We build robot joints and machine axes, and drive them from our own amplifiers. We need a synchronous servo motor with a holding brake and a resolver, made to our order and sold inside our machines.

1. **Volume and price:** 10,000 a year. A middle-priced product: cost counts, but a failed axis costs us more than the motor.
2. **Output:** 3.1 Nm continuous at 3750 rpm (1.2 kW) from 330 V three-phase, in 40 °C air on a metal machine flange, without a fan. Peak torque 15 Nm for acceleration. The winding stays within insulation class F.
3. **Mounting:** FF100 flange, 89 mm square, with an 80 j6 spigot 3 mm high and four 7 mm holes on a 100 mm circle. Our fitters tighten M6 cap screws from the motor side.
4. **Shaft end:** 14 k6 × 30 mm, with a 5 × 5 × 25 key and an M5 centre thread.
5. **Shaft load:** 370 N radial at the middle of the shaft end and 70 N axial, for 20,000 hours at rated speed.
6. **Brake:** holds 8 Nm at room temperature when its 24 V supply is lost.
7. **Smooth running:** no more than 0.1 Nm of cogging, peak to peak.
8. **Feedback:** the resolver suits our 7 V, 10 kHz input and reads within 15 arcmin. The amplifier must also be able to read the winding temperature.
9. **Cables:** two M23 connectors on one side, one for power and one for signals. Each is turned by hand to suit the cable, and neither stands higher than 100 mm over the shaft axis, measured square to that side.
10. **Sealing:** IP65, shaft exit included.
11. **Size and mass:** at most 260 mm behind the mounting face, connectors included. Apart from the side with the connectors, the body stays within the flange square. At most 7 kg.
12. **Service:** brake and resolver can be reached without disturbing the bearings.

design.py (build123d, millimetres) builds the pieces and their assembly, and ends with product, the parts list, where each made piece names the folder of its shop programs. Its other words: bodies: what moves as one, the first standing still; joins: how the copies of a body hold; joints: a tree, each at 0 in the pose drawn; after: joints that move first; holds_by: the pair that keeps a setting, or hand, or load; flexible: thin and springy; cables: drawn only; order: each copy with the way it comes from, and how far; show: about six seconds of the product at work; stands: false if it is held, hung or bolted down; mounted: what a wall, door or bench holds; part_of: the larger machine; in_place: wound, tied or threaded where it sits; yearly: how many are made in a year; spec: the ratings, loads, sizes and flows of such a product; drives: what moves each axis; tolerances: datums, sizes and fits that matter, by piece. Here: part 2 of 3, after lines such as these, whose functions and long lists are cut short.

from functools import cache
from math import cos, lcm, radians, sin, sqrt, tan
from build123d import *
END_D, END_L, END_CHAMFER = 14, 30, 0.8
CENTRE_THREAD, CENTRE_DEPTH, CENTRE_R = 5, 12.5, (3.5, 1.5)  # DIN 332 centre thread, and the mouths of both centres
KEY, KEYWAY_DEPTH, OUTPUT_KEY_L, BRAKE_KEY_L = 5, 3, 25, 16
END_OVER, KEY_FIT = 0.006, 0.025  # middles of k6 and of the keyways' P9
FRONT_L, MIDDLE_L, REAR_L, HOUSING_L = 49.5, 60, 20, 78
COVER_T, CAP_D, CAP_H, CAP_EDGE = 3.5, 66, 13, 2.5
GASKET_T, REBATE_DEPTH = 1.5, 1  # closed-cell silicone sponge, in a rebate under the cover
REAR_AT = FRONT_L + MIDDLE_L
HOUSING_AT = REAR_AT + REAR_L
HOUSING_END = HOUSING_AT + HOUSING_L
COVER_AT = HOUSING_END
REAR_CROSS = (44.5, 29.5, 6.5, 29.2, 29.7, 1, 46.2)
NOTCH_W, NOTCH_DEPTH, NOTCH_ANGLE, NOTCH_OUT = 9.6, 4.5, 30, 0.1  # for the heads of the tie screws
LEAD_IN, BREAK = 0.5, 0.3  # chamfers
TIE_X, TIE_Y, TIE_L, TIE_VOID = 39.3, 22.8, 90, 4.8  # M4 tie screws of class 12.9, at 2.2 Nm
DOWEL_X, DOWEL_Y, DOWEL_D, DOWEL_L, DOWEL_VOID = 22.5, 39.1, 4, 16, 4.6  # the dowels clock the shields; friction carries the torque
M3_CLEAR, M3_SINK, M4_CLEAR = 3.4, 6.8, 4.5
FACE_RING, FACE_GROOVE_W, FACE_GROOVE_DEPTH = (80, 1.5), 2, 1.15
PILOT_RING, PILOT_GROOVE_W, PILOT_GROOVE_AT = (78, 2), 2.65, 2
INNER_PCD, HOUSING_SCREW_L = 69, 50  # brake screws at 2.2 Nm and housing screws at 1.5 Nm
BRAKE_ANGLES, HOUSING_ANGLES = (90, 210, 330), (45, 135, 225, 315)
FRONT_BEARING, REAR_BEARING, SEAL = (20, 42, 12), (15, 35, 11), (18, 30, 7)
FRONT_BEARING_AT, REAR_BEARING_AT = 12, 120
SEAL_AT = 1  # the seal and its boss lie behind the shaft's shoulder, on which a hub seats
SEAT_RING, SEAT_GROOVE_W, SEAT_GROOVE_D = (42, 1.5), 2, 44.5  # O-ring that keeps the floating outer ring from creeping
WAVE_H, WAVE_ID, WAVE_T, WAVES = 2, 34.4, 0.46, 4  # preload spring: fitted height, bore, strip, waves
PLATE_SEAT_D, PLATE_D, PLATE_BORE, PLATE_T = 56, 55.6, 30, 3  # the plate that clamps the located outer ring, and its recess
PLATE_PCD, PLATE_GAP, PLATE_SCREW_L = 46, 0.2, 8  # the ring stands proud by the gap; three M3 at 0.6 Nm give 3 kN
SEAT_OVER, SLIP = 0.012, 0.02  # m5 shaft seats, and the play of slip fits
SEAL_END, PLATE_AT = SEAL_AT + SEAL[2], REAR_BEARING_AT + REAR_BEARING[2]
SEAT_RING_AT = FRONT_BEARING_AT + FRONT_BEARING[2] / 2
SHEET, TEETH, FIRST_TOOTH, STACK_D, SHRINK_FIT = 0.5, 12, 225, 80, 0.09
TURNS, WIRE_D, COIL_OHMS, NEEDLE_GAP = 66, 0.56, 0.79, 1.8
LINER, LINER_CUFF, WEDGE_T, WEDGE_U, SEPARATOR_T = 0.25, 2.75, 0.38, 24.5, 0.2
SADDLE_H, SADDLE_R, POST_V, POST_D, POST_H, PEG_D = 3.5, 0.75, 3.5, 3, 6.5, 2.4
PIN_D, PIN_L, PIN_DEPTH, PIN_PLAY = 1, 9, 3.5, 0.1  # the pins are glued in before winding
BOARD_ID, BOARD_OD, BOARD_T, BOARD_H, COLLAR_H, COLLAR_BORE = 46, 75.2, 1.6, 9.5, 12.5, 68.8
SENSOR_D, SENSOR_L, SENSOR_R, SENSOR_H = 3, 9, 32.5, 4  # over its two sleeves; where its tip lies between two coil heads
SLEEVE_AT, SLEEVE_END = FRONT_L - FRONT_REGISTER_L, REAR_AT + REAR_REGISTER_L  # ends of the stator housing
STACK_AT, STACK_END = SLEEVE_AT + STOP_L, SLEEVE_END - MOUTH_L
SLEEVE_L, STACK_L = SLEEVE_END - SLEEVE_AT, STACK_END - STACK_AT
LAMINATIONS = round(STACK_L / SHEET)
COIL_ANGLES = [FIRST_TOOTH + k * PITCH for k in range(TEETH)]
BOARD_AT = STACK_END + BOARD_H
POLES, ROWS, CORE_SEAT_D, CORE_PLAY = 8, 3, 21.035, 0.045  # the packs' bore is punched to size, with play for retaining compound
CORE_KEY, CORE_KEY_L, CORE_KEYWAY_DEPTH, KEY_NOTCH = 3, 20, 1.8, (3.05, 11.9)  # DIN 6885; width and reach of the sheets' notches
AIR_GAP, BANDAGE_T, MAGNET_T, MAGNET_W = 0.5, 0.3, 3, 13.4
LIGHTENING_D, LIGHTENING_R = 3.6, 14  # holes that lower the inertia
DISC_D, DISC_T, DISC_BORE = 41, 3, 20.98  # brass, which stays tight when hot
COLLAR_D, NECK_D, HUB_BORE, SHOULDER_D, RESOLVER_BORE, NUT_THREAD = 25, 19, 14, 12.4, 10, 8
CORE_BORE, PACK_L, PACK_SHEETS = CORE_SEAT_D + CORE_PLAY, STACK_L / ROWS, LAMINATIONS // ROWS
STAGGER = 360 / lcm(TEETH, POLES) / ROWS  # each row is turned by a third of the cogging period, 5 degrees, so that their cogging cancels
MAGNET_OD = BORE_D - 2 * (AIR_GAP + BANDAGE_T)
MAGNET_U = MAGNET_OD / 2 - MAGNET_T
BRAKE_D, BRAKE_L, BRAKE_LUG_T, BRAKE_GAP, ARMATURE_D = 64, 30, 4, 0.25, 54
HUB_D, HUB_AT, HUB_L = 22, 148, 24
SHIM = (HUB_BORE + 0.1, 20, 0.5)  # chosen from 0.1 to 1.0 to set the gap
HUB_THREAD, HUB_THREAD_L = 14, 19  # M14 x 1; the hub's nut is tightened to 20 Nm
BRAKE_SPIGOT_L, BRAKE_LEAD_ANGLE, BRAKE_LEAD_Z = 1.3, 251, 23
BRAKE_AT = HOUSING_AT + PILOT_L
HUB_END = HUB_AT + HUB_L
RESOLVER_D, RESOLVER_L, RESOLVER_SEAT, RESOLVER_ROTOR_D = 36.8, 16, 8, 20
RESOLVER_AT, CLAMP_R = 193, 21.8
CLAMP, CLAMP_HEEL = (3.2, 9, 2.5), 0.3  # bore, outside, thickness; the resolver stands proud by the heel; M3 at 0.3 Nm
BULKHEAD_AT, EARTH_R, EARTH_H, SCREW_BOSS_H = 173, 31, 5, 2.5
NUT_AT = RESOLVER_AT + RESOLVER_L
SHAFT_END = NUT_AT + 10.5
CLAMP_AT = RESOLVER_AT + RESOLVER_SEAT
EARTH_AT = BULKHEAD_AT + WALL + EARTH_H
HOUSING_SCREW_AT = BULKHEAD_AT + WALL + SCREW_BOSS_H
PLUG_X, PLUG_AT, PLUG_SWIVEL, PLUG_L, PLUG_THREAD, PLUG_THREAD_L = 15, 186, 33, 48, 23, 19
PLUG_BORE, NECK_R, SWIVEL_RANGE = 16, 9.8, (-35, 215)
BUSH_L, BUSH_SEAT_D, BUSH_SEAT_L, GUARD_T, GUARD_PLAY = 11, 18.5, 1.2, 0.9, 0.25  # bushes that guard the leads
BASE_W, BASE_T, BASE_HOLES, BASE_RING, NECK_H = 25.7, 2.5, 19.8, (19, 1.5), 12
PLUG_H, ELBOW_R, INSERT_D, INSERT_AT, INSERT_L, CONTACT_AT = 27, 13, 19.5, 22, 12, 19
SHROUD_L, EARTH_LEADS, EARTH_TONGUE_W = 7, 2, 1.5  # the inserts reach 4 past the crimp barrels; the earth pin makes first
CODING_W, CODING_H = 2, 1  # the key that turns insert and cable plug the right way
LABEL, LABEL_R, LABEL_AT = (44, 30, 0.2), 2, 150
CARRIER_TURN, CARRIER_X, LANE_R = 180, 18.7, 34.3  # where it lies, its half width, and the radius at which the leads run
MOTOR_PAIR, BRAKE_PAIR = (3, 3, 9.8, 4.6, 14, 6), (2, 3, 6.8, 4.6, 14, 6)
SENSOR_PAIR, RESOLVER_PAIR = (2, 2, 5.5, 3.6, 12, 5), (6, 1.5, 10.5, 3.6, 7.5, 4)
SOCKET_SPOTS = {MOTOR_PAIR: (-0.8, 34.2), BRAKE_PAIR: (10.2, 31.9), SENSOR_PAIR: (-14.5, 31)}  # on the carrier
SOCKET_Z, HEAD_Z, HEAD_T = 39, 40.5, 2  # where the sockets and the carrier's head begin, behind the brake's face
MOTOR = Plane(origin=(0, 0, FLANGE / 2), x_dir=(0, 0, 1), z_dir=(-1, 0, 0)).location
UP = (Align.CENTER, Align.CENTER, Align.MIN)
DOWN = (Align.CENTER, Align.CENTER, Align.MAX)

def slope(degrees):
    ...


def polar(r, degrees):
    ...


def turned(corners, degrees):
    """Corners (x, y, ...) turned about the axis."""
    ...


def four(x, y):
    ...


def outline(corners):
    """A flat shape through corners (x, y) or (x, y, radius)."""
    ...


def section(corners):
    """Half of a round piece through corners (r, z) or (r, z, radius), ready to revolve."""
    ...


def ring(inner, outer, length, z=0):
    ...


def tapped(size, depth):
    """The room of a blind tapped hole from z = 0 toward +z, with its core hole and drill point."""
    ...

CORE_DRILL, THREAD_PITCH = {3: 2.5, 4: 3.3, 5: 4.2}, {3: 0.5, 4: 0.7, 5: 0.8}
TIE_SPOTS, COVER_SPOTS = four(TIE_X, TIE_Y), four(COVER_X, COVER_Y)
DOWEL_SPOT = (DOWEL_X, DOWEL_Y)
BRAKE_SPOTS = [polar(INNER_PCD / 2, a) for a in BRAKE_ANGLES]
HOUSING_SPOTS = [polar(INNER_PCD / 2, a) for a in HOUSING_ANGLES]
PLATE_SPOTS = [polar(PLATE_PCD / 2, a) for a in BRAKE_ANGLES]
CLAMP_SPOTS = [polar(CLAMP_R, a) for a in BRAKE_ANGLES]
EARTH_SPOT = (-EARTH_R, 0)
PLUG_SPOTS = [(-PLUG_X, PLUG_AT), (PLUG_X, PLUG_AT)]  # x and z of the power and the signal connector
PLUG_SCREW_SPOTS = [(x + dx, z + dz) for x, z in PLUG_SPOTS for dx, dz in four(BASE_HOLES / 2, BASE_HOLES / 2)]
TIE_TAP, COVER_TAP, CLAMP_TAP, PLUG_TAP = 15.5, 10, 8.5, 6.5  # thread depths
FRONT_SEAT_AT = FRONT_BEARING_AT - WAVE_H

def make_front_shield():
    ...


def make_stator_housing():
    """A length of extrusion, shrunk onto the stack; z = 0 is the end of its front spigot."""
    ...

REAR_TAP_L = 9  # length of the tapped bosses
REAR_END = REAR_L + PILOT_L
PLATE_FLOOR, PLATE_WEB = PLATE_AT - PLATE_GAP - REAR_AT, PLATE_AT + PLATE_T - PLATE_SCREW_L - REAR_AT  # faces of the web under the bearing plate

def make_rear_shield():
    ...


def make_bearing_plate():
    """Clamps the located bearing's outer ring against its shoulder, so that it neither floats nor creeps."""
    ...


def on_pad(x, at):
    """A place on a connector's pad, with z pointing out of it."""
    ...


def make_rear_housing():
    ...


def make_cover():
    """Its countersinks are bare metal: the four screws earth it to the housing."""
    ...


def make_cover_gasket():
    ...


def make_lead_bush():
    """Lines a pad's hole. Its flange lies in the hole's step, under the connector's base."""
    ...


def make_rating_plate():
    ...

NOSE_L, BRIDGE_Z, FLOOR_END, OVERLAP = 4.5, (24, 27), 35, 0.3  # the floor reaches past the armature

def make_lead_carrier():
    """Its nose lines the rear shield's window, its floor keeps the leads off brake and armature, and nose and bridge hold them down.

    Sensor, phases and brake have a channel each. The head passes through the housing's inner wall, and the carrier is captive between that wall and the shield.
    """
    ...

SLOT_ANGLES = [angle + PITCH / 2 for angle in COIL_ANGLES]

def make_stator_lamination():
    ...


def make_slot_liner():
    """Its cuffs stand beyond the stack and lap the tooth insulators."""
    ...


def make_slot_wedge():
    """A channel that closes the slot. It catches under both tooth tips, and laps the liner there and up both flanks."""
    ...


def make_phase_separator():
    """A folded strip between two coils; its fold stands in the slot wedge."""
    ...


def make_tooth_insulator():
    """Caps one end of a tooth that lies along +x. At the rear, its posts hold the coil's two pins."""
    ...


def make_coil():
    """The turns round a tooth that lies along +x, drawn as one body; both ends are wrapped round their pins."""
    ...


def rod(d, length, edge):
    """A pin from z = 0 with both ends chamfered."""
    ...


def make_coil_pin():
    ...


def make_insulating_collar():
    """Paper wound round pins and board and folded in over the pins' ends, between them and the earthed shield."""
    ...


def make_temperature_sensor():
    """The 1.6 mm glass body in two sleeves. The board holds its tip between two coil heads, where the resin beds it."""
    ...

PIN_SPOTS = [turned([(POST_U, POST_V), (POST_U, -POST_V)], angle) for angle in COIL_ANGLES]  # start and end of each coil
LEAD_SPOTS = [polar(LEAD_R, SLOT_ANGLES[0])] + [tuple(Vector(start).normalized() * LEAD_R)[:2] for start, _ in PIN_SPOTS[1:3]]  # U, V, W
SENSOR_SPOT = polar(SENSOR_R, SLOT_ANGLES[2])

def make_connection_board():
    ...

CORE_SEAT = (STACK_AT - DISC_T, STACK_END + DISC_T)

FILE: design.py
# The shaft from its front end: diameter, where that diameter ends, and the chamfer that leads onto it
SHAFT_STEPS = [(END_D + END_OVER, 0, END_CHAMFER), (SEAL[0], FRONT_BEARING_AT - 1, 0.8), (FRONT_BEARING[0] + SEAT_OVER, FRONT_BEARING_AT + FRONT_BEARING[2], 0.5),
               (COLLAR_D, CORE_SEAT[0], 0.5), (CORE_SEAT_D, CORE_SEAT[1] + 1, 0.8), (NECK_D, REAR_BEARING_AT, 0.3),
               (REAR_BEARING[0] + SEAT_OVER, REAR_BEARING_AT + REAR_BEARING[2] + 2, 0.4), (HUB_BORE - SLIP, HUB_END - 2.5, 0.1),
               (HUB_THREAD - 2 * SLIP, HUB_END + HUB_THREAD_L, 0.7), (SHOULDER_D, RESOLVER_AT, 0.2), (RESOLVER_BORE - SLIP, NUT_AT - 2.2, 0.4), (NUT_THREAD, SHAFT_END, 0.7)]
COLLAR = 3  # the thickest step
THREADED, THREAD_RELIEF, RELIEF_W = (8, 11), 1.4, 2  # the steps with a thread of pitch 1, and their reliefs; the resolver's nut is tightened to 6 Nm
RELIEFS = [(round(SHAFT_STEPS[k][0]) - THREAD_RELIEF, SHAFT_STEPS[k - 1][1]) for k in THREADED]  # diameter and start
END_KEY_FLOOR, CORE_KEY_FLOOR = END_D / 2 - KEYWAY_DEPTH, CORE_SEAT_D / 2 - CORE_KEYWAY_DEPTH
# Keyways, all on +y: middle, length, width, floor
KEYWAYS = [(-END_L / 2, OUTPUT_KEY_L, KEY, END_KEY_FLOOR), (HUB_AT + HUB_L / 2, BRAKE_KEY_L, KEY, END_KEY_FLOOR),
           *[(STACK_AT + (row + 0.5) * PACK_L, CORE_KEY_L, CORE_KEY, CORE_KEY_FLOOR) for row in range(ROWS)]]


def shaft_profile():
    """(r, z) from the front end to the rear end; the chamfers face away from the collar."""
    profile, start = [], -END_L
    for k, (d, end, edge) in enumerate(SHAFT_STEPS):
        profile += [(d / 2 - edge, start), (d / 2, start + edge)] if k <= COLLAR else [(d / 2, start)]
        profile += [(d / 2, end)] if k <= COLLAR else [(d / 2, end - edge), (d / 2 - edge, end)]
        start = end
    return profile


def make_shaft():
    with BuildPart() as shaft:
        revolve(section([(0, -END_L), *shaft_profile(), (0, SHAFT_END)]), Axis.Z)
        for d, start in RELIEFS:
            revolve(ring(d, COLLAR_D, RELIEF_W, start), Axis.Z, mode=Mode.SUBTRACT)
        with Locations((0, 0, -END_L)):
            add(tapped(CENTRE_THREAD, CENTRE_DEPTH), mode=Mode.SUBTRACT)
            Cone(CENTRE_R[0], 0, CENTRE_R[0] / slope(30), align=UP, mode=Mode.SUBTRACT)
        with Locations((0, 0, SHAFT_END)):
            Cone(0, CENTRE_R[1], CENTRE_R[1] / slope(30), align=DOWN, mode=Mode.SUBTRACT)
        for middle, length, width, floor in KEYWAYS:
            with BuildSketch(Plane.XZ.offset(-floor)):
                with Locations((0, middle)):
                    SlotOverall(length, width - KEY_FIT, rotation=90)
            extrude(amount=-width, mode=Mode.SUBTRACT)
    return shaft.part


def key(length, size=KEY):
    """Parallel key DIN 6885 A, lying along x on z = 0."""
    with BuildPart() as body:
        with BuildSketch():
            SlotOverall(length, size)
        extrude(amount=size)
        chamfer(body.edges().group_by(Axis.Z)[0] + body.edges().group_by(Axis.Z)[-1], 0.25)
    return body.part


def make_output_key():
    return key(OUTPUT_KEY_L)


def make_brake_key():
    return key(BRAKE_KEY_L)


def make_core_key():
    return key(CORE_KEY_L, CORE_KEY)


POLE_ANGLES = [k * 360 / POLES for k in range(POLES)]
RIB_EDGE, RIB_U = MAGNET_W / 2 + 0.1, MAGNET_U + 0.9  # ribs between the flats place the magnets
ROTOR_CORNERS = [corner for angle in POLE_ANGLES for corner in
                 turned([(RIB_U, -RIB_EDGE, 0.3), (MAGNET_U, -RIB_EDGE, 0.25), (MAGNET_U, RIB_EDGE, 0.25), (RIB_U, RIB_EDGE, 0.3)], angle)]
# Each pack sits on its key by another of the three notches, and that staggers the rows
ROW_ANGLES = [POLE_ANGLES[1] / 2 + (row - 1) * STAGGER for row in range(ROWS)]
KEY_NOTCH_ANGLES = [POLE_ANGLES[pole] - angle for pole, angle in zip((6, 1, 4), ROW_ANGLES)]
KEY_NOTCH_CORNERS = [(KEY_NOTCH[1] - CORE_KEY / 2 + u, v, 0.25) for u, v in four(CORE_KEY / 2, KEY_NOTCH[0] / 2)]


def make_rotor_lamination():
    with BuildPart() as lamination:
        with BuildSketch():
            add(outline(ROTOR_CORNERS))
            Circle(CORE_BORE / 2, mode=Mode.SUBTRACT)
            for angle in KEY_NOTCH_ANGLES:
                add(outline(turned(KEY_NOTCH_CORNERS, angle)), mode=Mode.SUBTRACT)
            with PolarLocations(LIGHTENING_R, POLES):
                Circle(LIGHTENING_D / 2, mode=Mode.SUBTRACT)
        extrude(amount=SHEET)
    return lamination.part


def make_balancing_disc():
    with BuildPart() as disc:
        Cylinder(DISC_D / 2, DISC_T, align=UP)
        Hole(DISC_BORE / 2)
    return disc.part


MAGNET_L = PACK_L - 0.2


def make_magnet():
    """A loaf on the flat at +x."""
    with BuildPart() as magnet:
        with BuildSketch() as loaf:
            Circle(MAGNET_OD / 2)
            with Locations((MAGNET_U + MAGNET_T, 0)):
                Rectangle(2 * MAGNET_T, MAGNET_W, mode=Mode.INTERSECT)
            chamfer(loaf.vertices().group_by(Axis.X)[0], 0.25)
        extrude(amount=MAGNET_L)
    return magnet.part


def make_bandage():
    with BuildPart() as bandage:
        revolve(ring(MAGNET_OD, MAGNET_OD + 2 * BANDAGE_T, STACK_L), Axis.Z)
    return bandage.part


BRAKE_SPACER = (REAR_BEARING[0] + 0.1, 20, HUB_AT - SHIM[2] - PLATE_AT)  # bore, outside, length


def make_brake_spacer():
    """With the shim, it sets the brake's gap. The hub's nut clamps hub, shim, spacer and bearing against the shaft's shoulder."""
    with BuildPart() as sleeve:
        revolve(ring(*BRAKE_SPACER), Axis.Z)
        chamfer(sleeve.edges().filter_by(GeomType.CIRCLE), BREAK)
    return sleeve.part


# ======================================================================== bought units
def make_brake_body():
    """Magnet body with its two poles and the potted coil between them."""
    r, pole, bore, spigot = BRAKE_D / 2, ARMATURE_D / 2, HUB_D / 2 + 1, PLATE_SEAT_D / 2 - SLIP
    with BuildPart() as body:
        revolve(section([(bore, -BRAKE_SPIGOT_L), (spigot - BREAK, -BRAKE_SPIGOT_L), (spigot, BREAK - BRAKE_SPIGOT_L), (spigot, 0),
                         (r - 0.5, 0), (r, 0.5), (r, 7), (r - 0.6, 7), (r - 0.6, 10), (r, 10), (r, BRAKE_L - 2.5), (pole, BRAKE_L),
                         (pole - 3.5, BRAKE_L), (pole - 3.5, BRAKE_L - 1), (pole - 6.5, BRAKE_L - 1), (pole - 6.5, BRAKE_L),
                         (pole - 11, BRAKE_L), (pole - 11, BRAKE_L - 1), (bore, BRAKE_L - 1)]), Axis.Z)
        with BuildSketch():
            for angle in BRAKE_ANGLES:
                SlotCenterPoint(polar(r - 1, angle), polar(INNER_PCD / 2, angle), 7.8)
        extrude(amount=BRAKE_LUG_T)
        with Locations([(x, y, BRAKE_L) for x, y in BRAKE_SPOTS]):
            CounterBoreHole(M4_CLEAR / 2, 4.1, BRAKE_L - BRAKE_LUG_T, BRAKE_L)
        with Locations(Rot(Z=BRAKE_LEAD_ANGLE) * Pos(r + 1.1, 0, BRAKE_LEAD_Z)):
            Box(4.2, 5, 5, align=DOWN)  # the leads' grommet
    return body.part


def make_brake_armature():
    """Armature plate, flat spring and hub, riveted together; z = 0 is the front of the hub."""
    plate, r, bore = BRAKE_AT + BRAKE_L + BRAKE_GAP - HUB_AT, ARMATURE_D / 2, HUB_BORE / 2
    with BuildPart() as armature:
        revolve(section([(bore + BREAK, 0), (HUB_D / 2, 0), (HUB_D / 2, plate + 3.5), (r - 8, plate + 3.5), (r - 8, plate + 3), (r - 11, plate + 3),
                         (r - 11, plate), (r, plate), (r, plate + 3), (r - 3, plate + 3), (r - 3, plate + 3.5), (r - 5, plate + 3.5),
                         (r - 5, HUB_L - 0.8), (HUB_D / 2, HUB_L - 0.8), (HUB_D / 2, HUB_L), (bore, HUB_L), (bore, BREAK)]), Axis.Z)
        with Locations((0, 0, HUB_L - 0.8)):
            with PolarLocations(r - 8.5, 3):
                Cone(2.5, 1.8, 0.6, align=UP)
            with PolarLocations(r - 8.5, 3, 60):
                Hole(2.5, 1.5)
        with Locations((0, END_KEY_FLOOR, 0)):
            Box(KEY + SLIP, KEY + 0.3, HUB_L, align=(Align.CENTER, Align.MIN, Align.MIN), mode=Mode.SUBTRACT)
    return armature.part


SOCKET_WALL, PLUG_NOSE, LATCH_W, LATCH_T, BARB, BARB_L, BARB_AT = 0.6, 4.5, 2.4, 0.6, 0.5, 1.2, 3.5


def pole_places(pair):
    poles, pitch = pair[:2]
    return [(k - (poles - 1) / 2) * pitch for k in range(poles)]


def plug_nose(pair, play):
    """The outline of a plug's nose, or with play of the hollow for it; one bevelled corner keys it."""
    x, y = (size / 2 - SOCKET_WALL + play for size in pair[2:4])
    return outline([(x, -y), (x, y - 0.8), (x - 0.8, y), (-x, y), (-x, -y)])


def socket(pair):
    """The leads enter at z = 0, the plug from +z; the catch for its latch is on -y."""
    _, _, width, thick, length, _ = pair
    with BuildPart() as body:
        Box(width, thick, length, align=UP)
        extrude(Pos(Z=length) * plug_nose(pair, 0.05), PLUG_NOSE + 0.2, dir=(0, 0, -1), mode=Mode.SUBTRACT)
        catch = [(-thick / 2, length - BARB_AT + BARB_L), (-thick / 2, length - BARB_AT), (-thick / 2 - BARB, length - BARB_AT)]
        extrude(Plane.YZ * outline(catch), LATCH_W / 2, both=True)
    return body.part


def carried_socket(pair):
    """Two ribs straddle the carrier's head, and take the push and pull of the plug."""
    with BuildPart() as body:
        add(socket(pair))
        with Locations([(0, -pair[3] / 2, HEAD_Z - SOCKET_Z + HEAD_T / 2 + side * (HEAD_T / 2 + 0.8)) for side in (-1, 1)]):
            Box(pair[2], 0.8, 0.9, align=(Align.CENTER, Align.MAX, Align.CENTER))
    return body.part


def plug(pair):
    """As it sits in its socket, with the latch hooked behind the catch."""
    _, _, width, thick, length, tail = pair
    side, arm, hook, end = -thick / 2, -thick / 2 - BARB - 0.05, length - BARB_AT - 0.05, length + tail
    latch = [(side, end), (side, end - 1), (arm, end - 1), (arm, hook), (side - 0.05, hook), (arm, hook - BARB_L), (arm - LATCH_T, hook - BARB_L), (arm - LATCH_T, end)]
    with BuildPart() as body:
        with Locations((0, 0, length)):
            Box(width, thick, tail, align=UP)
        extrude(Pos(Z=length) * plug_nose(pair, 0), PLUG_NOSE, dir=(0, 0, -1))
        extrude(Plane.YZ * outline(latch), LATCH_W / 2, both=True)
    return body.part


RESOLVER_LEAD_ANGLE, RESOLVER_LEAD_Z, RESOLVER_NECK_D = 50, 12.5, 33
RESOLVER_SOCKET = Rot(Z=RESOLVER_LEAD_ANGLE) * Plane((RESOLVER_NECK_D / 2 - 1, 0, RESOLVER_LEAD_Z), x_dir=(0, -1, 0), z_dir=(1, 0, 0)).location


def make_resolver_stator():
    r, neck, bore = RESOLVER_D / 2, RESOLVER_NECK_D / 2, RESOLVER_ROTOR_D / 2 + 0.3
    with BuildPart() as stator:
        revolve(section([(bore, 0), (r - 0.5, 0), (r, 0.5), (r, RESOLVER_SEAT), (neck, RESOLVER_SEAT), (neck, RESOLVER_L, 1),
                         (bore + 1.5, RESOLVER_L, 1), (bore + 1.5, RESOLVER_L - 3), (bore, RESOLVER_L - 3)]), Axis.Z)
        add(RESOLVER_SOCKET * socket(RESOLVER_PAIR))
    return stator.part


def make_resolver_rotor():
    r = RESOLVER_ROTOR_D / 2
    with BuildPart() as rotor:
        revolve(section([(RESOLVER_BORE / 2 + BREAK, 0), (r, 0), (r, 4), (r - 1, 4), (r - 1, 6), (r, 6), (r, 12), (r - 1, 12, 0), (r - 1, RESOLVER_L, 1),
                         (RESOLVER_BORE / 2, RESOLVER_L), (RESOLVER_BORE / 2, BREAK)]), Axis.Z)
    return rotor.part


def make_connector_base():
    """Square flange and neck of an M23 receptacle."""
    with BuildPart() as base:
        with BuildSketch():
            RectangleRounded(BASE_W, BASE_W, 2.5)
            with GridLocations(BASE_HOLES, BASE_HOLES, 2, 2):
                Circle(1.6, mode=Mode.SUBTRACT)
        extrude(amount=BASE_T)
        Cylinder(NECK_R - SLIP, NECK_H, align=UP)
        Hole(PLUG_BORE / 2)
        revolve(ring(BASE_RING[0] - 0.2, BASE_RING[0] + 2 * FACE_GROOVE_W - 0.2, FACE_GROOVE_DEPTH), Axis.Z, mode=Mode.SUBTRACT)
    return base.part


def make_connector_elbow():
    """Swivels on the base; its mouth with the M23 x 1 thread points along +x."""
    r, sleeve, bore, bend, thread = 12, 11.1, PLUG_BORE / 2, PLUG_H - ELBOW_R, PLUG_THREAD / 2
    crests = [(x + dx, thread - dr) for x in range(PLUG_L - PLUG_THREAD_L, PLUG_L - 1) for dx, dr in ((0, 0.14), (0.5, 0))]
    with BuildPart() as elbow:
        revolve(section([(NECK_R, 6.5), (sleeve, 6.5), (sleeve, bend), (bore, bend), (bore, NECK_H), (NECK_R, NECK_H)]), Axis.Z)
        with BuildSketch(Plane.XY.offset(bend)):
            Circle(sleeve - 0.2)
            Circle(bore + 0.2, mode=Mode.SUBTRACT)
        revolve(axis=Axis((ELBOW_R, 0, bend), (0, 1, 0)), revolution_arc=90)
        barrel = [(ELBOW_R, bore), (ELBOW_R, r), (PLUG_L - PLUG_THREAD_L - 1, r), *crests, (PLUG_L - 1, thread - 0.14), (PLUG_L - 0.6, thread),
                  (PLUG_L, thread - 0.7), (PLUG_L, INSERT_D / 2), (INSERT_AT, INSERT_D / 2), (INSERT_AT, bore)]
        revolve(Pos(Z=PLUG_H) * section(barrel), Axis((0, 0, PLUG_H), (1, 0, 0)))
        with Locations((INSERT_AT, 0, PLUG_H + INSERT_D / 2)):
            Box(PLUG_L - INSERT_AT - 3, CODING_W, 2 * CODING_H, align=(Align.MIN, Align.CENTER, Align.CENTER))
    return elbow.part


POWER_POLES = [polar(5, a) for a in range(0, 360, 60)]
SIGNAL_POLES = [polar(6, a) for a in range(10, 360, 40)] + [polar(2.3, a) for a in (90, 210, 330)]
EARTH_POLE = 3


def insert(poles, d):
    """Its shroud, behind z = 0, gives each crimp barrel a chamber of its own."""
    with BuildPart() as body:
        Cylinder(INSERT_D / 2, INSERT_L, align=UP)
        Cylinder(PLUG_BORE / 2 - 0.1, SHROUD_L, align=DOWN)
        with Locations(poles):
            Hole(d / 2)
        with Locations((0, INSERT_D / 2)):
            Box(CODING_W + 0.1, 2 * CODING_H + 0.2, INSERT_L, align=UP, mode=Mode.SUBTRACT)
    return body.part


def contact(pin, barrel, ahead=0):
    """A crimp contact: barrel in the insert, pin before it."""
    shoulder, tip = INSERT_AT + INSERT_L - CONTACT_AT, PLUG_L - 4 + ahead - CONTACT_AT
    with BuildPart() as body:
        revolve(section([(0, 0), (barrel / 2, 0), (barrel / 2, shoulder), (pin / 2, shoulder), (pin / 2, tip, pin / 3), (0, tip)]), Axis.Z)
    return body.part


def make_power_insert():
    with BuildPart() as body:
        add(insert(POWER_POLES, 3))
        with Locations(POWER_POLES[EARTH_POLE]):
            Box(PLUG_BORE, EARTH_TONGUE_W + 0.1, SHROUD_L, align=(Align.MAX, Align.CENTER, Align.MAX), mode=Mode.SUBTRACT)
    return body.part


def make_earth_contact():
    """Longer than the others; its spring tongue earths the shell."""
    with BuildPart() as body:
        Box(PLUG_BORE, EARTH_TONGUE_W, INSERT_AT - CONTACT_AT, align=(Align.MAX, Align.CENTER, Align.MIN))
        with Locations(-Vector(POWER_POLES[EARTH_POLE])):
            Cylinder(PLUG_BORE / 2, INSERT_L, mode=Mode.INTERSECT)
        add(contact(2, 3, EARTH_LEADS))
    return body.part


def make_signal_insert():
    return insert(SIGNAL_POLES, 1.8)


def make_power_contact():
    return contact(2, 3)


def make_signal_contact():
    return contact(1, 1.8)


EARTH_LUG_T, EARTH_LUG_L, EARTH_WASHER = 0.8, 12, (4.3, 9, 0.5)


def make_earth_lug():
    """Ring lug for M4; its barrel points along +y."""
    with BuildPart() as lug:
        with BuildSketch():
            Circle(4)
            Rectangle(3, EARTH_LUG_L, align=(Align.CENTER, Align.MIN))
            Circle(2.15, mode=Mode.SUBTRACT)
        extrude(amount=EARTH_LUG_T)
        with Locations((0, EARTH_LUG_L, 1.8)):
            Cylinder(1.7, 6, rotation=(90, 0, 0), align=UP)
    return lug.part


# ======================================================================== standard parts
def bearing_rings(bore, outside, width):
    """Inner ring with its raceway, and outer ring with the track of the balls and the seals."""
    land, rim, ball = bore + 0.32 * (outside - bore), bore + 0.7 * (outside - bore), 0.29 * (outside - bore)
    with BuildPart() as inner:
        revolve(section([(bore / 2, 0, 0.5), (land / 2, 0), (land / 2, width), (bore / 2, width, 0.5)]), Axis.Z)
        with Locations((0, 0, width / 2)):
            Torus((bore + outside) / 4, ball / 2 + SLIP, mode=Mode.SUBTRACT)
    with BuildPart() as outer:
        revolve(section([(rim / 2, 0), (outside / 2, 0, 0.5), (outside / 2, width, 0.5), (rim / 2, width)]), Axis.Z)
        revolve(ring(land + 0.1, rim, width - 0.6, 0.3), Axis.Z)
        with Locations((0, 0, width / 2)):
            Torus((bore + outside) / 4, ball / 2)
    return inner.part, outer.part


def make_shaft_seal():
    """Radial lip seal DIN 3760 AS; the lip is drawn as it presses on the shaft."""
    lip, rim, width = SEAL[0] / 2, SEAL[1] / 2, SEAL[2]
    with BuildPart() as seal:
        revolve(section([(lip + 0.8, 0), (rim + 0.1, 0), (rim + 0.1, width - 0.8), (rim - 0.3, width), (rim - 1.4, width), (rim - 1.4, 1.6), (lip + 2, 1.6),
                         (lip + 2, 3.5), (lip + 2.6, 4.2), (lip + 2.6, 5.8), (lip + 0.8, 5.8), (lip - 0.2, 4.8), (lip + 0.8, 2.6), (lip, 1.1)]), Axis.Z)
    return seal.part


def make_wave_washer():
    high = WAVE_H + 0.3
    rims = [Edge.make_spline([Vector(*polar(r, a), (high - WAVE_T) * (1 - cos(radians(WAVES * a))) / 2 - 0.15) for a in range(3, 360, 6)])
            for r in (WAVE_ID / 2, FRONT_BEARING[1] / 2 - 0.2)]
    with BuildPart() as washer:
        add(Solid.extrude(Face.make_surface_from_curves(*rims), (0, 0, WAVE_T)))
    return washer.part


def o_ring(bore, cord):
    with BuildPart() as rubber:
        Torus((bore + cord) / 2, cord / 2)
    return rubber.part


def cap_screw(d, length):
    """ISO 4762."""
    head, hexagon = {3: (5.5, 2.5), 4: (7, 3)}[d]
    with BuildPart() as screw:
        revolve(section([(0, -length), (0.38 * d, -length), (d / 2, 0.12 * d - length), (d / 2, 0), (head / 2, 0), (head / 2, 0.9 * d),
                         (head / 2 - 0.1 * d, d), (0, d)]), Axis.Z)
        with BuildSketch(Plane.XY.offset(d)):
            RegularPolygon(hexagon / 2, 6, major_radius=False)
        extrude(amount=-0.55 * d, mode=Mode.SUBTRACT)
    return screw.part


def countersunk_screw(d, length):
    """ISO 10642."""
    head, hexagon = 1.12 * d, {3: 2, 4: 2.5}[d]
    with BuildPart() as screw:
        revolve(section([(0, -length), (0.4 * d, -length), (d / 2, 0.1 * d - length), (d / 2, d / 2 - head), (head, 0), (0, 0)]), Axis.Z)
        with BuildSketch():
            RegularPolygon(hexagon / 2, 6, major_radius=False)
        extrude(amount=-0.44 * d, mode=Mode.SUBTRACT)
    return screw.part


def lock_nut(d, flats, hexagon, height):
    """ISO 10511, with its locking ring above the hexagon."""
    r, corner, edge = flats / 2, 0.58 * flats, 0.06 * flats
    with BuildPart() as nut:
        with BuildSketch():
            RegularPolygon(r, 6, major_radius=False)
        extrude(amount=height)
        revolve(section([(d / 2, 0), (r, 0), (corner, edge), (corner, hexagon - edge), (r, hexagon), (0.94 * r, hexagon), (0.8 * r, height), (d / 2, height)]),
                Axis.Z, mode=Mode.INTERSECT)
    return nut.part


def make_hub_nut():
    return lock_nut(HUB_THREAD, 21, 12.8, 17)


def make_resolver_nut():
    return lock_nut(NUT_THREAD, 13, 6.8, 9.2)


def washer(bore, outside, thickness):
    with BuildPart() as disc:
        revolve(ring(bore, outside, thickness), Axis.Z)
    return disc.part


def make_resolver_clamp():
    """A servo clamp: its heel on +x stands on the housing, and its toe presses the resolver into its seat."""
    with BuildPart() as clamp:
        add(washer(*CLAMP))
        with BuildSketch():
            Circle(CLAMP[1] / 2)
            with Locations((CLAMP[0] / 2 + 0.2, 0)):
                Rectangle(CLAMP[1], CLAMP[1], align=(Align.MIN, Align.CENTER), mode=Mode.INTERSECT)
        extrude(amount=-CLAMP_HEEL)
    return clamp.part


# ======================================================================== assembly
def at(z, spot=(0, 0), angle=0):
    """A place in the motor: z behind the mounting face."""
    return MOTOR * Pos(*spot, z) * Rot(Z=angle)


BASES = [Pos(Z=HOUSING_AT) * on_pad(*spot) for spot in PLUG_SPOTS]
ELBOWS = [BASES[0], BASES[1] * Rot(Z=PLUG_SWIVEL)]
SIGNAL_USED = 8
CARRIER = Pos(Z=BRAKE_AT) * Rot(Z=CARRIER_TURN)
SOCKETS = {**{pair: CARRIER * Pos(*spot, SOCKET_Z) for pair, spot in SOCKET_SPOTS.items()}, RESOLVER_PAIR: Pos(Z=RESOLVER_AT) * RESOLVER_SOCKET}


def in_barrel(elbow, x, pole=(0, 0)):
    """A place in a connector's barrel, with z toward the mouth."""
    return MOTOR * elbow * Plane.YZ.location * Pos(pole[0], PLUG_H + pole[1], x)


if __name__ == "__main__":
    stator_lamination, rotor_lamination, magnet, disc = make_stator_lamination(), make_rotor_lamination(), make_magnet(), make_balancing_disc()
    liner, separator, insulator, coil, coil_pin = make_slot_liner(), make_phase_separator(), make_tooth_insulator(), make_coil(), make_coil_pin()
    wedge, core_key, plate_screw = make_slot_wedge(), make_core_key(), countersunk_screw(3, PLATE_SCREW_L)
    front_inner, front_outer = bearing_rings(*FRONT_BEARING)
    rear_inner, rear_outer = bearing_rings(*REAR_BEARING)
    face_ring, base_ring, dowel = o_ring(*FACE_RING), o_ring(*BASE_RING), rod(DOWEL_D, DOWEL_L, 0.4)
    tie_screw, housing_screw, brake_screw = cap_screw(4, TIE_L), cap_screw(4, HOUSING_SCREW_L), cap_screw(4, 12)
    cover_screw, small_screw, clamp, bush = countersunk_screw(3, 12), cap_screw(3, 8), make_resolver_clamp(), make_lead_bush()
    base, elbow, power_contact, signal_contact = make_connector_base(), make_connector_elbow(), make_power_contact(), make_signal_contact()
    sheets = [STACK_AT + k * SHEET for k in range(LAMINATIONS)]
    sunk = FACE_GROOVE_DEPTH / 2
    in_keyway = [MOTOR * Plane(origin=(0, floor, z), x_dir=(0, 0, 1), z_dir=(0, 1, 0)).location for z, _, _, floor in KEYWAYS]
    assembly = Compound(children=[
        at(0) * make_front_shield(),  # Front shield-1
        at(SLEEVE_AT) * make_stator_housing(),  # Stator housing-1
        *[at(z) * stator_lamination for z in sheets],  # Stator lamination
        *[at(STACK_AT - LINER_CUFF, angle=a) * liner for a in SLOT_ANGLES],  # Slot liner
        *[at(STACK_END, angle=a) * insulator for a in COIL_ANGLES],  # Tooth insulator
        *[at(STACK_AT, angle=a) * Rot(X=180) * insulator for a in COIL_ANGLES],  # Tooth insulator
        *[at(STACK_END + POST_H - PIN_DEPTH, spot) * coil_pin for pair in PIN_SPOTS for spot in pair],  # Coil pin
        *[at(STACK_AT, angle=a) * coil for a in COIL_ANGLES],  # Coil
        *[at(STACK_AT - LINER_CUFF, angle=a) * wedge for a in SLOT_ANGLES],  # Slot wedge
        *[at(STACK_AT - LINER_CUFF, angle=a) * separator for a in SLOT_ANGLES],  # Phase separator
        at(STACK_END + SENSOR_H, SENSOR_SPOT) * make_temperature_sensor(),  # Temperature sensor-1
        at(BOARD_AT) * make_connection_board(),  # Connection board-1
        at(STACK_END) * make_insulating_collar(),  # Insulating collar-1
        at(REAR_AT) * make_rear_shield(),  # Rear shield-1
        at(HOUSING_AT) * make_rear_housing(),  # Rear housing-1
        MOTOR * CARRIER * make_lead_carrier(),  # Lead carrier-1
        MOTOR * SOCKETS[MOTOR_PAIR] * carried_socket(MOTOR_PAIR),  # Motor socket-1
        MOTOR * SOCKETS[BRAKE_PAIR] * carried_socket(BRAKE_PAIR),  # Brake socket-1
        MOTOR * SOCKETS[SENSOR_PAIR] * carried_socket(SENSOR_PAIR),  # Sensor socket-1
        MOTOR * SOCKETS[MOTOR_PAIR] * plug(MOTOR_PAIR),  # Motor plug-1
        MOTOR * SOCKETS[BRAKE_PAIR] * plug(BRAKE_PAIR),  # Brake plug-1
        MOTOR * SOCKETS[SENSOR_PAIR] * plug(SENSOR_PAIR),  # Sensor plug-1

        MOTOR * SOCKETS[RESOLVER_PAIR] * plug(RESOLVER_PAIR),  # Resolver plug-1
        at(HOUSING_END - (REBATE_DEPTH + GASKET_T) / 2) * make_cover_gasket(),  # Cover gasket-1
        at(COVER_AT) * make_cover(),  # Cover-1
        *[at(z - DOWEL_L / 2, DOWEL_SPOT) * dowel for z in (FRONT_L, REAR_AT)],  # Dowel
        *[at(z) * face_ring for z in (SLEEVE_AT - sunk, SLEEVE_END + sunk)],  # Face O-ring
        at(HOUSING_AT + PILOT_GROOVE_AT + PILOT_GROOVE_W / 2) * o_ring(*PILOT_RING),  # Spigot O-ring-1
        *[at(HOUSING_AT - NOTCH_DEPTH, spot) * tie_screw for spot in TIE_SPOTS],  # Tie screw
        *[at(HOUSING_SCREW_AT, spot) * housing_screw for spot in HOUSING_SPOTS],  # Housing screw
        *[at(COVER_AT + COVER_T, spot) * cover_screw for spot in COVER_SPOTS],  # Cover screw
        at(0) * make_shaft(),  # Shaft-1
        *[at(z, angle=90 - KEY_NOTCH_ANGLES[k // PACK_SHEETS]) * rotor_lamination for k, z in enumerate(sheets)],  # Rotor lamination
        *[at(z) * disc for z in (CORE_SEAT[0], STACK_END)],  # Balancing disc
        *[at(STACK_AT + 0.1 + row * PACK_L, angle=a + ROW_ANGLES[row]) * magnet for row in range(ROWS) for a in POLE_ANGLES],  # Magnet
        at(STACK_AT) * make_bandage(),  # Bandage-1
        in_keyway[0] * make_output_key(),  # Output key-1
        in_keyway[1] * make_brake_key(),  # Brake key-1
        *[place * core_key for place in in_keyway[2:]],  # Core key
        at(SEAL_AT) * make_shaft_seal(),  # Shaft seal-1
        at(FRONT_SEAT_AT) * make_wave_washer(),  # Wave washer-1
        at(SEAT_RING_AT) * o_ring(*SEAT_RING),  # Bearing O-ring-1
        at(FRONT_BEARING_AT) * front_inner,  # Front bearing inner ring-1
        at(FRONT_BEARING_AT) * front_outer,  # Front bearing outer ring-1
        at(REAR_BEARING_AT) * rear_inner,  # Rear bearing inner ring-1
        at(REAR_BEARING_AT) * rear_outer,  # Rear bearing outer ring-1
        at(PLATE_AT) * make_bearing_plate(),  # Bearing plate-1
        *[at(PLATE_AT + PLATE_T, spot) * plate_screw for spot in PLATE_SPOTS],  # Plate screw
        at(PLATE_AT) * make_brake_spacer(),  # Brake spacer-1
        at(HUB_AT - SHIM[2]) * washer(*SHIM),  # Brake shim-1
        at(BRAKE_AT) * make_brake_body(),  # Brake body-1
        at(HUB_AT) * make_brake_armature(),  # Brake armature-1
        *[at(BRAKE_AT + BRAKE_LUG_T, spot) * brake_screw for spot in BRAKE_SPOTS],  # Brake screw
        at(HUB_END) * make_hub_nut(),  # Hub nut-1
        at(RESOLVER_AT) * make_resolver_stator(),  # Resolver stator-1
        at(RESOLVER_AT) * make_resolver_rotor(),  # Resolver rotor-1
        at(NUT_AT) * make_resolver_nut(),  # Resolver nut-1
        *[at(CLAMP_AT, spot, a) * clamp for spot, a in zip(CLAMP_SPOTS, BRAKE_ANGLES)],  # Resolver clamp
        *[at(CLAMP_AT + CLAMP[2], spot) * small_screw for spot in CLAMP_SPOTS],  # Clamp screw
        at(EARTH_AT, EARTH_SPOT) * make_earth_lug(),  # Earth lug-1
        at(EARTH_AT + EARTH_LUG_T, EARTH_SPOT) * washer(*EARTH_WASHER),  # Earth washer-1
        at(EARTH_AT + EARTH_LUG_T + EARTH_WASHER[2], EARTH_SPOT) * cap_screw(4, 8),  # Earth screw-1
        *[MOTOR * place * Pos(Z=-BUSH_SEAT_L) * bush for place in BASES],  # Lead bush
        *[MOTOR * place * Pos(Z=sunk) * base_ring for place in BASES],  # Connector O-ring
        *[MOTOR * place * base for place in BASES],  # Connector base
        *[at(HOUSING_AT) * on_pad(*spot) * Pos(Z=BASE_T) * small_screw for spot in PLUG_SCREW_SPOTS],  # Connector screw
        *[MOTOR * place * elbow for place in ELBOWS],  # Connector elbow
        in_barrel(ELBOWS[0], INSERT_AT) * make_power_insert(),  # Power insert-1
        in_barrel(ELBOWS[1], INSERT_AT) * make_signal_insert(),  # Signal insert-1
        *[in_barrel(ELBOWS[0], CONTACT_AT, pole) * power_contact for k, pole in enumerate(POWER_POLES) if k != EARTH_POLE],  # Power contact
        in_barrel(ELBOWS[0], CONTACT_AT, POWER_POLES[EARTH_POLE]) * make_earth_contact(),  # Earth contact-1
        *[in_barrel(ELBOWS[1], CONTACT_AT, pole) * signal_contact for pole in SIGNAL_POLES[:SIGNAL_USED]],  # Signal contact
        at(LABEL_AT, (0, REAR_CROSS[0])) * Rot(X=-90) * make_rating_plate(),  # Rating plate-1
    ])


# ======================================================================== product
def copies(piece, count, first=1):
    return [f"{piece}-{k}" for k in range(first, first + count)]


def point(place):
    return [round(v, 3) for v in place.position]


def tapped_along_z(d, spots, start, end):
    return [{"male": False, "d": d, "pitch": THREAD_PITCH[d], "from": [*spot, start], "to": [*spot, end]} for spot in spots]


WHITE = "#e6e6e2 paint"
BRAKE = "permanent magnet holding brake 8 Nm, 24 V DC 18 W, bore 14"
RESOLVER = "frameless resolver size 15, one pole pair, 7 V 10 kHz, 10 arcmin"
SHELL = "M23 x 1 angled receptacle shell, square flange 25.7, sealed friction swivel, IP67"
POWER_PLUG = "M23 power insert with shrouded crimp contacts, 5 poles and a leading earth that is sprung to the shell, 630 V 28 A"
SIGNAL_PLUG = "M23 signal insert with crimp contacts, 12 poles, 160 V 7 A"
STATOR_SHEETS, ROTOR_SHEETS = copies("Stator lamination", LAMINATIONS), copies("Rotor lamination", LAMINATIONS)
COILS, MAGNETS = copies("Coil", TEETH), copies("Magnet", POLES * ROWS)
PACKS = [ROTOR_SHEETS[row * PACK_SHEETS:(row + 1) * PACK_SHEETS] for row in range(ROWS)]
POWER_INSERT = ["Power insert-1", "Earth contact-1", *copies("Power contact", len(POWER_POLES) - 1)]
SIGNAL_INSERT = ["Signal insert-1", *copies("Signal contact", SIGNAL_USED)]
FORWARD, REARWARD, FAR, NEAR = [1, 0, 0], [-1, 0, 0], [0, 1, 0], [0, -1, 0]


def heading(place):
    """Where the z axis of a place points."""
    return [round(v, 4) for v in Plane(place).z_dir]


def put(names, way, travel):
    return {"put": [names] if isinstance(names, str) else names, "from": way, "travel": travel}


SCREW_WAYS = [[60 if z < PLUG_AT else -60, 0, 0] for _, z in PLUG_SCREW_SPOTS]


def outward(angle):
    return heading(at(0, angle=angle) * Rot(Y=90))


# The leads are laid out in the motor's frame as stops (point, direction)
ALONG, ACROSS = Vector(0, 0, 1), Vector(0, 1, 0)
PHASE_D, BRAKE_WIRE_D, SENSOR_WIRE_D, RESOLVER_WIRE_D = 1.8, 1.3, 1.2, 0.9  # over the insulation


def stop(place, spot, way):
    """A stop that is given in the frame of a place."""
    there = Plane(place * Plane(spot, z_dir=way).location)
    return there.origin, there.z_dir


def in_lane(x, z, drift=0):
    """A stop in the carrier; drift: how far the lead moves along x for each millimetre along the carrier."""
    y = sqrt(LANE_R ** 2 - x ** 2)
    return stop(CARRIER, (x, y, z), (drift, -drift * x / y, 1))


def at_pole(pair, k, plugged=False):
    """Where a lead enters a socket, or leaves its plug."""
    return stop(SOCKETS[pair], (pole_places(pair)[k], 0, plugged * sum(pair[4:])), (0, 0, 1))


def in_connector(elbow, pole):
    """Up through the bush and the neck of a connector, round its bend, to a contact."""
    side, high = pole
    return [stop(elbow, (-high, side, z), (0, 0, 1)) for z in (-BUSH_L - BUSH_SEAT_L - 1, -6, PLUG_H - ELBOW_R)] + \
           [stop(elbow, (x, side, PLUG_H + high), (1, 0, 0)) for x in (ELBOW_R, CONTACT_AT)]


def lead(d, colour, stops, elbow="stator"):
    """elbow: the body in which its last three stops ride."""
    bodies = ["stator"] * (len(stops) - 3) + [elbow] * 3
    return {"d": d, "finish": f"{colour} plastic",
            "through": [[body, point(MOTOR * Pos(p)), heading(MOTOR * Plane(p, z_dir=way).location)] for body, (p, way) in zip(bodies, stops)]}


def carried_lead(d, colour, start, entry, pair, k, gathered):
    """From the winding through the carrier's nose at x = entry, and under its bridge to a socket; from z = gathered it runs straight."""
    x = SOCKET_SPOTS[pair][0] + pole_places(pair)[k]
    return lead(d, colour, [(start, ALONG), in_lane(entry, 2 - NOSE_L), in_lane(entry, 0), in_lane((entry + x) / 2, gathered / 2, 2 * (x - entry) / gathered),
                            in_lane(x, gathered), in_lane(x, FLOOR_END - 1), at_pole(pair, k)])


def phase_lead(colour, phase, entry):
    return carried_lead(PHASE_D, colour, Vector(*LEAD_SPOTS[phase], BOARD_AT + BOARD_T), entry, MOTOR_PAIR, 2 - phase, 20)


def sensor_lead(colour, k):
    start = Vector(*SENSOR_SPOT, STACK_END + SENSOR_H + SENSOR_L) + Vector(polar((0.5 - k) * 1.3, SLOT_ANGLES[2] + 90))
    return carried_lead(SENSOR_WIRE_D, colour, start, -16.2 + 1.4 * k, SENSOR_PAIR, k, 20)


def brake_lead(colour, k):
    x = SOCKET_SPOTS[BRAKE_PAIR][0] + pole_places(BRAKE_PAIR)[k]
    start = Vector(*polar(LANE_R, BRAKE_LEAD_ANGLE + 2.5 - 5 * k), BRAKE_AT + BRAKE_LEAD_Z)
    return lead(BRAKE_WIRE_D, colour, [(start, ALONG), in_lane(x, FLOOR_END - 3), at_pole(BRAKE_PAIR, k)])


def pigtail(d, colour, pair, k, bend, lane, side, pole):
    """From a plug, in a bend and half round the resolver at the radius lane, into a connector; side: -1 power, 1 signal. The long way gives the swivel its slack."""
    start, _ = at_pole(pair, k, True)
    elbow, poles, body = (ELBOWS[0], POWER_POLES, "power elbow") if side < 0 else (ELBOWS[1], SIGNAL_POLES, "signal elbow")
    z, flat = start.Z + bend, Vector(start.X, start.Y)
    way = (side * ALONG.cross(flat).normalized() - flat.normalized() * (flat.length + 0.5 - lane) / bend).normalized()
    return lead(d, colour, [(start, ALONG), (start + (way + ALONG) * bend, way),
                            (Vector(*polar(lane, 270 + side * 60), z), Vector(polar(side, side * 60))), (Vector(side * lane, 0, z), ACROSS),
                            *in_connector(elbow, poles[pole])], body)


def resolver_pigtail(colour, k, pole):
    (start, out), rest, bend = at_pole(RESOLVER_PAIR, k, True), in_connector(ELBOWS[1], SIGNAL_POLES[pole]), 3 * RESOLVER_WIRE_D + 0.1
    return lead(RESOLVER_WIRE_D, colour, [(start, out), (start + (out - ALONG) * bend, -ALONG), *rest], "signal elbow")


# Supply rails, all from the amplifier outside, which also holds the stop circuit:
#   motor, 330 V three-phase, 2.5 A rated and 15 A peak: power connector, pigtails of 1 mm2, motor plug, leads U, V, W, connection board, coils in star
#   brake, 24 V 0.75 A from the amplifier's brake output: power connector, pigtails of 0.5 mm2, brake plug, the brake's leads; without supply it holds
#   protective earth: leading contact of the power connector, sprung to the shell; 1 mm2 to a ring lug on its own screw in the rear housing
#   resolver, 7 V 10 kHz 50 mA from the amplifier's resolver input: signal connector, six pigtails (excitation, sine, cosine), resolver plug
#   temperature sensor, 2 mA from the amplifier's sensor input: signal connector, two pigtails, sensor plug, two double-insulated leads in their own channel
CABLES = [
    *[phase_lead(colour, phase, entry) for phase, (colour, entry) in enumerate((("brown", 15.6), ("black", 5.5), ("grey", -9.8)))],
    *[brake_lead(colour, k) for k, colour in enumerate(("red", "blue"))],
    *[sensor_lead(colour, k) for k, colour in enumerate(("red", "white"))],
    *[pigtail(PHASE_D, colour, MOTOR_PAIR, 2 - phase, 6 + 2.2 * phase, LANE_R + 1.5 * (1 - phase), -1, pole) for phase, (colour, pole) in enumerate((("brown", 4), ("black", 0), ("grey", 5)))],
    *[pigtail(BRAKE_WIRE_D, colour, BRAKE_PAIR, k, 6 - 1.7 * k, 31, -1, 1 + k) for k, colour in enumerate(("red", "blue"))],
    lead(PHASE_D, "green", [(Vector(-EARTH_R, EARTH_LUG_L, EARTH_AT + 1.8), ACROSS), *in_connector(ELBOWS[0], POWER_POLES[EARTH_POLE])], "power elbow"),
    *[pigtail(SENSOR_WIRE_D, colour, SENSOR_PAIR, k, 4 + 1.6 * k, LANE_R, 1, 1 + k) for k, colour in enumerate(("red", "white"))],
    *[resolver_pigtail(colour, k, pole) for k, (colour, pole) in enumerate(zip(("red", "black", "yellow", "blue", "white", "orange"), (5, 4, 6, 3, 7, 0)))],
]


def inner_plug(kind, pair, rating, grams):
    return {"bought": f"latching wire {kind} with crimp contacts, keyed, {pair[0]} poles at {pair[1]} mm, {rating}, 125 C", "material": "PA6-GF30 V0", "finish": "white plastic", "grams": grams}


product = {
    "name": "Synchronous servo motor with holding brake and resolver",
    "yearly": 10000,
    "part_of": "robot or machine axis",
    "stands": False,
    "mounted": ["Front shield-1"],
    "pieces": {
        "Front shield": {"folder": "front_shield", "material": "aluminium A380", "finish": WHITE,
                         "threads": tapped_along_z(4, TIE_SPOTS, FRONT_L, FRONT_L - TIE_TAP)},
        "Stator housing": {"folder": "stator_housing", "material": "aluminium 6063-T6", "finish": WHITE},
        "Rear shield": {"folder": "rear_shield", "material": "aluminium A380", "finish": WHITE,
                        "threads": tapped_along_z(4, BRAKE_SPOTS + HOUSING_SPOTS, REAR_END, REAR_END - REAR_TAP_L) + tapped_along_z(3, PLATE_SPOTS, PLATE_FLOOR, PLATE_WEB)},
        "Bearing plate": {"folder": "bearing_plate", "material": "structural steel S355", "finish": "zinc steel"},
        "Rear housing": {"folder": "rear_housing", "material": "aluminium A380", "finish": WHITE},
        "Cover": {"folder": "cover", "material": "aluminium A380", "finish": WHITE},
        "Cover gasket": {"folder": "cover_gasket", "material": "foam", "finish": "light grey rubber"},
        "Stator lamination": {"folder": "stator_lamination", "material": "electrical steel M400-50A", "finish": "steel"},
        "Tooth insulator": {"folder": "tooth_insulator", "material": "PBT-GF30 V0", "finish": "black plastic"},
        "Connection board": {"folder": "connection_board", "material": "FR4", "finish": "green plastic"},
        "Shaft": {"folder": "shaft", "material": "steel C45", "finish": "polished steel"},
        "Rotor lamination": {"folder": "rotor_lamination", "material": "electrical steel M400-50A", "finish": "steel"},
        "Balancing disc": {"folder": "balancing_disc", "material": "brass C260", "finish": "brass"},
        "Brake spacer": {"folder": "brake_spacer", "material": "free-cutting steel 11SMnPb30", "finish": "blackened steel"},
        "Lead bush": {"folder": "lead_bush", "material": "PA6-GF30 V0", "finish": "black plastic"},
        "Lead carrier": {"folder": "lead_carrier", "material": "PA6-GF30 V0", "finish": "black plastic"},
        "Rating plate": {"folder": "rating_plate", "material": "PET", "finish": "light grey plastic"},
        "Coil": {"bought": f"enamelled copper winding wire {WIRE_D} mm, grade 2, class F, {TURNS} turns, {COIL_OHMS} ohm", "material": "copper", "finish": "copper", "grams": 26},
        "Coil pin": {"bought": "solder pin 1 x 9, tinned bronze", "material": "phosphor bronze", "finish": "tin", "grams": 0.07},
        "Slot liner": {"bought": "aramid paper slot liner 0.25 mm, class H", "material": "aramid paper", "finish": "#e8dcb0 plastic", "grams": 0.6, "flexible": True},
        "Slot wedge": {"bought": "aramid paper slot wedge 0.38 mm, class H", "material": "aramid paper", "finish": "#e8dcb0 plastic", "grams": 0.2, "flexible": True},
        "Phase separator": {"bought": "aramid paper phase separator 0.2 mm, class H", "material": "aramid paper", "finish": "#e8dcb0 plastic", "grams": 0.3, "flexible": True},
        "Insulating collar": {"bought": "aramid paper tape 0.25 mm with a feathered edge, class H", "material": "aramid paper", "finish": "#e8dcb0 plastic", "grams": 0.9, "flexible": True},
        "Temperature sensor": {"bought": "silicon temperature sensor KTY83-110 in two sleeves, with double-insulated leads: reinforced insulation, 4 kV", "finish": "black plastic", "grams": 0.3},
        "Magnet": {"bought": "NdFeB loaf magnet N38UH 13.4 x 3 x 21.8, nickel-plated", "material": "NdFeB", "finish": "nickel", "grams": 5.7},
        "Bandage": {"bought": "resin-impregnated glass banding tape 0.3 mm", "material": "glass fibre", "finish": "#c9b46a plastic", "grams": 4.5},
        "Brake body": {"bought": BRAKE, "material": "steel", "finish": "zinc steel", "grams": 690},
        "Brake armature": {"bought": BRAKE, "material": "steel", "finish": "blackened steel", "grams": 110},
        "Resolver stator": {"bought": RESOLVER, "material": "steel", "finish": "stainless steel", "grams": 65},
        "Resolver rotor": {"bought": RESOLVER, "material": "steel", "finish": "copper", "grams": 25},
        # both bearings are ordered sealed, with clearance C3 for their m5 seats, and with seals and grease for 150 C
        "Front bearing inner ring": {"bought": "BEARING 6004"},
        "Front bearing outer ring": {"bought": "BEARING 6004"},
        "Rear bearing inner ring": {"bought": "BEARING 6202"},
        "Rear bearing outer ring": {"bought": "BEARING 6202"},
        "Wave washer": {"bought": "bearing preload wave spring for a 42 bore, free height 3.05, 100 N at 2 mm", "material": "spring steel", "finish": "blackened steel",
                        "grams": 1.6, "flexible": True},
        "Brake shim": {"bought": "shim ring DIN 988 14 x 20 x 0.5", "material": "steel", "finish": "steel", "grams": 0.6},
        "Output key": {"bought": "parallel key DIN 6885 A 5 x 5 x 25", "material": "steel C45", "finish": "steel", "grams": 4.7},
        "Brake key": {"bought": "parallel key DIN 6885 A 5 x 5 x 16", "material": "steel C45", "finish": "steel", "grams": 2.9},
        "Core key": {"bought": "parallel key DIN 6885 A 3 x 3 x 20", "material": "steel C45", "finish": "steel", "grams": 1.4},
        "Shaft seal": {"bought": "radial shaft seal DIN 3760 AS 18 x 30 x 7 FKM", "material": "rubber FKM", "finish": "brown rubber", "grams": 5},
        "Face O-ring": {"bought": "ORING 80x1.5", "material": "rubber FKM"},
        "Spigot O-ring": {"bought": "ORING 78x2", "material": "rubber FKM"},
        "Bearing O-ring": {"bought": "ORING 42x1.5", "material": "rubber FKM"},
        "Connector O-ring": {"bought": "ORING 19x1.5", "material": "rubber FKM"},
        "Dowel": {"bought": "ISO2338 4x16"},
        "Tie screw": {"bought": "ISO4762 M4x90", "finish": WHITE},
        "Housing screw": {"bought": "ISO4762 M4x50"},
        "Brake screw": {"bought": "ISO4762 M4x12"},
        "Earth screw": {"bought": "ISO4762 M4x8"},
        "Clamp screw": {"bought": "ISO4762 M3x8"},
        "Connector screw": {"bought": "ISO4762 M3x8"},
        "Cover screw": {"bought": "ISO10642 M3x12", "finish": WHITE},
        "Plate screw": {"bought": "ISO10642 M3x8"},
        "Hub nut": {"bought": "ISO10511 M14x1"},
        "Resolver nut": {"bought": "ISO10511 M8x1"},
        "Resolver clamp": {"bought": "servo clamp for M3, 9 across, with heel", "material": "stainless steel 303", "finish": "stainless steel", "grams": 1.1},
        "Earth washer": {"bought": "DIN137 M4"},
        "Earth lug": {"bought": "ring lug DIN 46234 4-1, tinned copper", "material": "copper", "finish": "tin", "grams": 0.7},
        "Connector base": {"bought": SHELL, "material": "zinc", "finish": "nickel", "grams": 15},
        "Connector elbow": {"bought": SHELL, "material": "zinc", "finish": "nickel", "grams": 70},
        "Power insert": {"bought": POWER_PLUG, "material": "PBT-GF30 V0", "finish": "black plastic", "grams": 4},
        "Power contact": {"bought": POWER_PLUG, "material": "brass", "finish": "gold", "grams": 1.1},
        "Earth contact": {"bought": POWER_PLUG, "material": "brass", "finish": "gold", "grams": 1.2},
        "Signal insert": {"bought": SIGNAL_PLUG, "material": "PBT-GF30 V0", "finish": "black plastic", "grams": 4},
        "Signal contact": {"bought": SIGNAL_PLUG, "material": "brass", "finish": "gold", "grams": 0.4},
        "Motor socket": inner_plug("socket", MOTOR_PAIR, "600 V 8 A, 20 A for 5 s", 1),
        "Motor plug": inner_plug("plug", MOTOR_PAIR, "600 V 8 A, 20 A for 5 s", 0.8),
        "Brake socket": inner_plug("socket", BRAKE_PAIR, "600 V 8 A", 0.7),
        "Brake plug": inner_plug("plug", BRAKE_PAIR, "600 V 8 A", 0.5),
        "Sensor socket": inner_plug("socket", SENSOR_PAIR, "250 V 2 A", 0.3),
        "Sensor plug": inner_plug("plug", SENSOR_PAIR, "250 V 2 A", 0.2),
        "Resolver plug": inner_plug("plug", RESOLVER_PAIR, "50 V 1 A", 0.4),
    },
    "bodies": {
        "stator": ["Front shield-1"],
        "rotor": ["Shaft-1", *ROTOR_SHEETS, *MAGNETS, *copies("Balancing disc", 2), "Bandage-1", "Output key-1", "Brake key-1", *copies("Core key", ROWS),
                  "Front bearing inner ring-1", "Rear bearing inner ring-1", "Brake spacer-1", "Brake shim-1", "Brake armature-1", "Hub nut-1", "Resolver rotor-1", "Resolver nut-1"],
        "power elbow": ["Connector elbow-1", *POWER_INSERT],
        "signal elbow": ["Connector elbow-2", *SIGNAL_INSERT],
    },
    "joins": [
        # bonding varnish holds the stack together; the impregnating resin bonds what lies in its slots
        *[[a, b, "glue"] for a, b in zip(STATOR_SHEETS, STATOR_SHEETS[1:])],
        *[[name, "Stator housing-1", "press"] for name in STATOR_SHEETS[1:]],
        *[[f"{piece}-{k + 1}", COILS[k], "glue"] for piece in ("Slot liner", "Phase separator") for k in range(TEETH)],
        *[[f"Slot wedge-{k + 1}", f"Slot liner-{k + 1}", "glue"] for k in range(TEETH)],
        *[[name, COILS[k % TEETH], "glue"] for k, name in enumerate(copies("Tooth insulator", 2 * TEETH))],
        *[[name, STATOR_SHEETS[-1 if k < TEETH else 0], "glue"] for k, name in enumerate(copies("Tooth insulator", 2 * TEETH))],
        ["Temperature sensor-1", "Connection board-1", "glue"],
        ["Insulating collar-1", "Connection board-1", "glue"],
        *[[name, other, how] for k, name in enumerate(copies("Coil pin", 2 * TEETH))
          for other, how in ((f"Tooth insulator-{k // 2 + 1}", "glue"), (COILS[k // 2], "solder"), ("Connection board-1", "solder"))],
        # bonding varnish makes the rotor's sheets into packs; these are keyed, and set on the shaft with retaining compound
        *[[a, b, "glue"] for pack in PACKS for a, b in zip(pack, pack[1:])],
        *[[name, "Shaft-1", "glue"] for name in ROTOR_SHEETS],
        *[[name, "Shaft-1", "press"] for name in (*copies("Balancing disc", 2), "Front bearing inner ring-1", "Rear bearing inner ring-1",
                                                  "Output key-1", "Brake key-1", *copies("Core key", ROWS))],
        *[[name, PACKS[k // POLES][PACK_SHEETS // 2], "glue"] for k, name in enumerate(MAGNETS)],
        *[[name, "Bandage-1", "glue"] for name in MAGNETS],
        ["Dowel-1", "Front shield-1", "press"],
        ["Dowel-2", "Rear shield-1", "press"],
        ["Shaft seal-1", "Front shield-1", "press"],
        ["Power insert-1", "Connector elbow-1", "press"],
        ["Signal insert-1", "Connector elbow-2", "press"],
        # a bead of silicone keeps each socket down in its notch
        *[[f"{name} socket-1", "Lead carrier-1", "glue"] for name in ("Motor", "Brake", "Sensor")],
        *[[f"{name} plug-1", f"{name} socket-1", "snap"] for name in ("Motor", "Brake", "Sensor")],
        ["Resolver plug-1", "Resolver stator-1", "snap"],
        ["Rating plate-1", "Rear housing-1", "glue"],
    ],
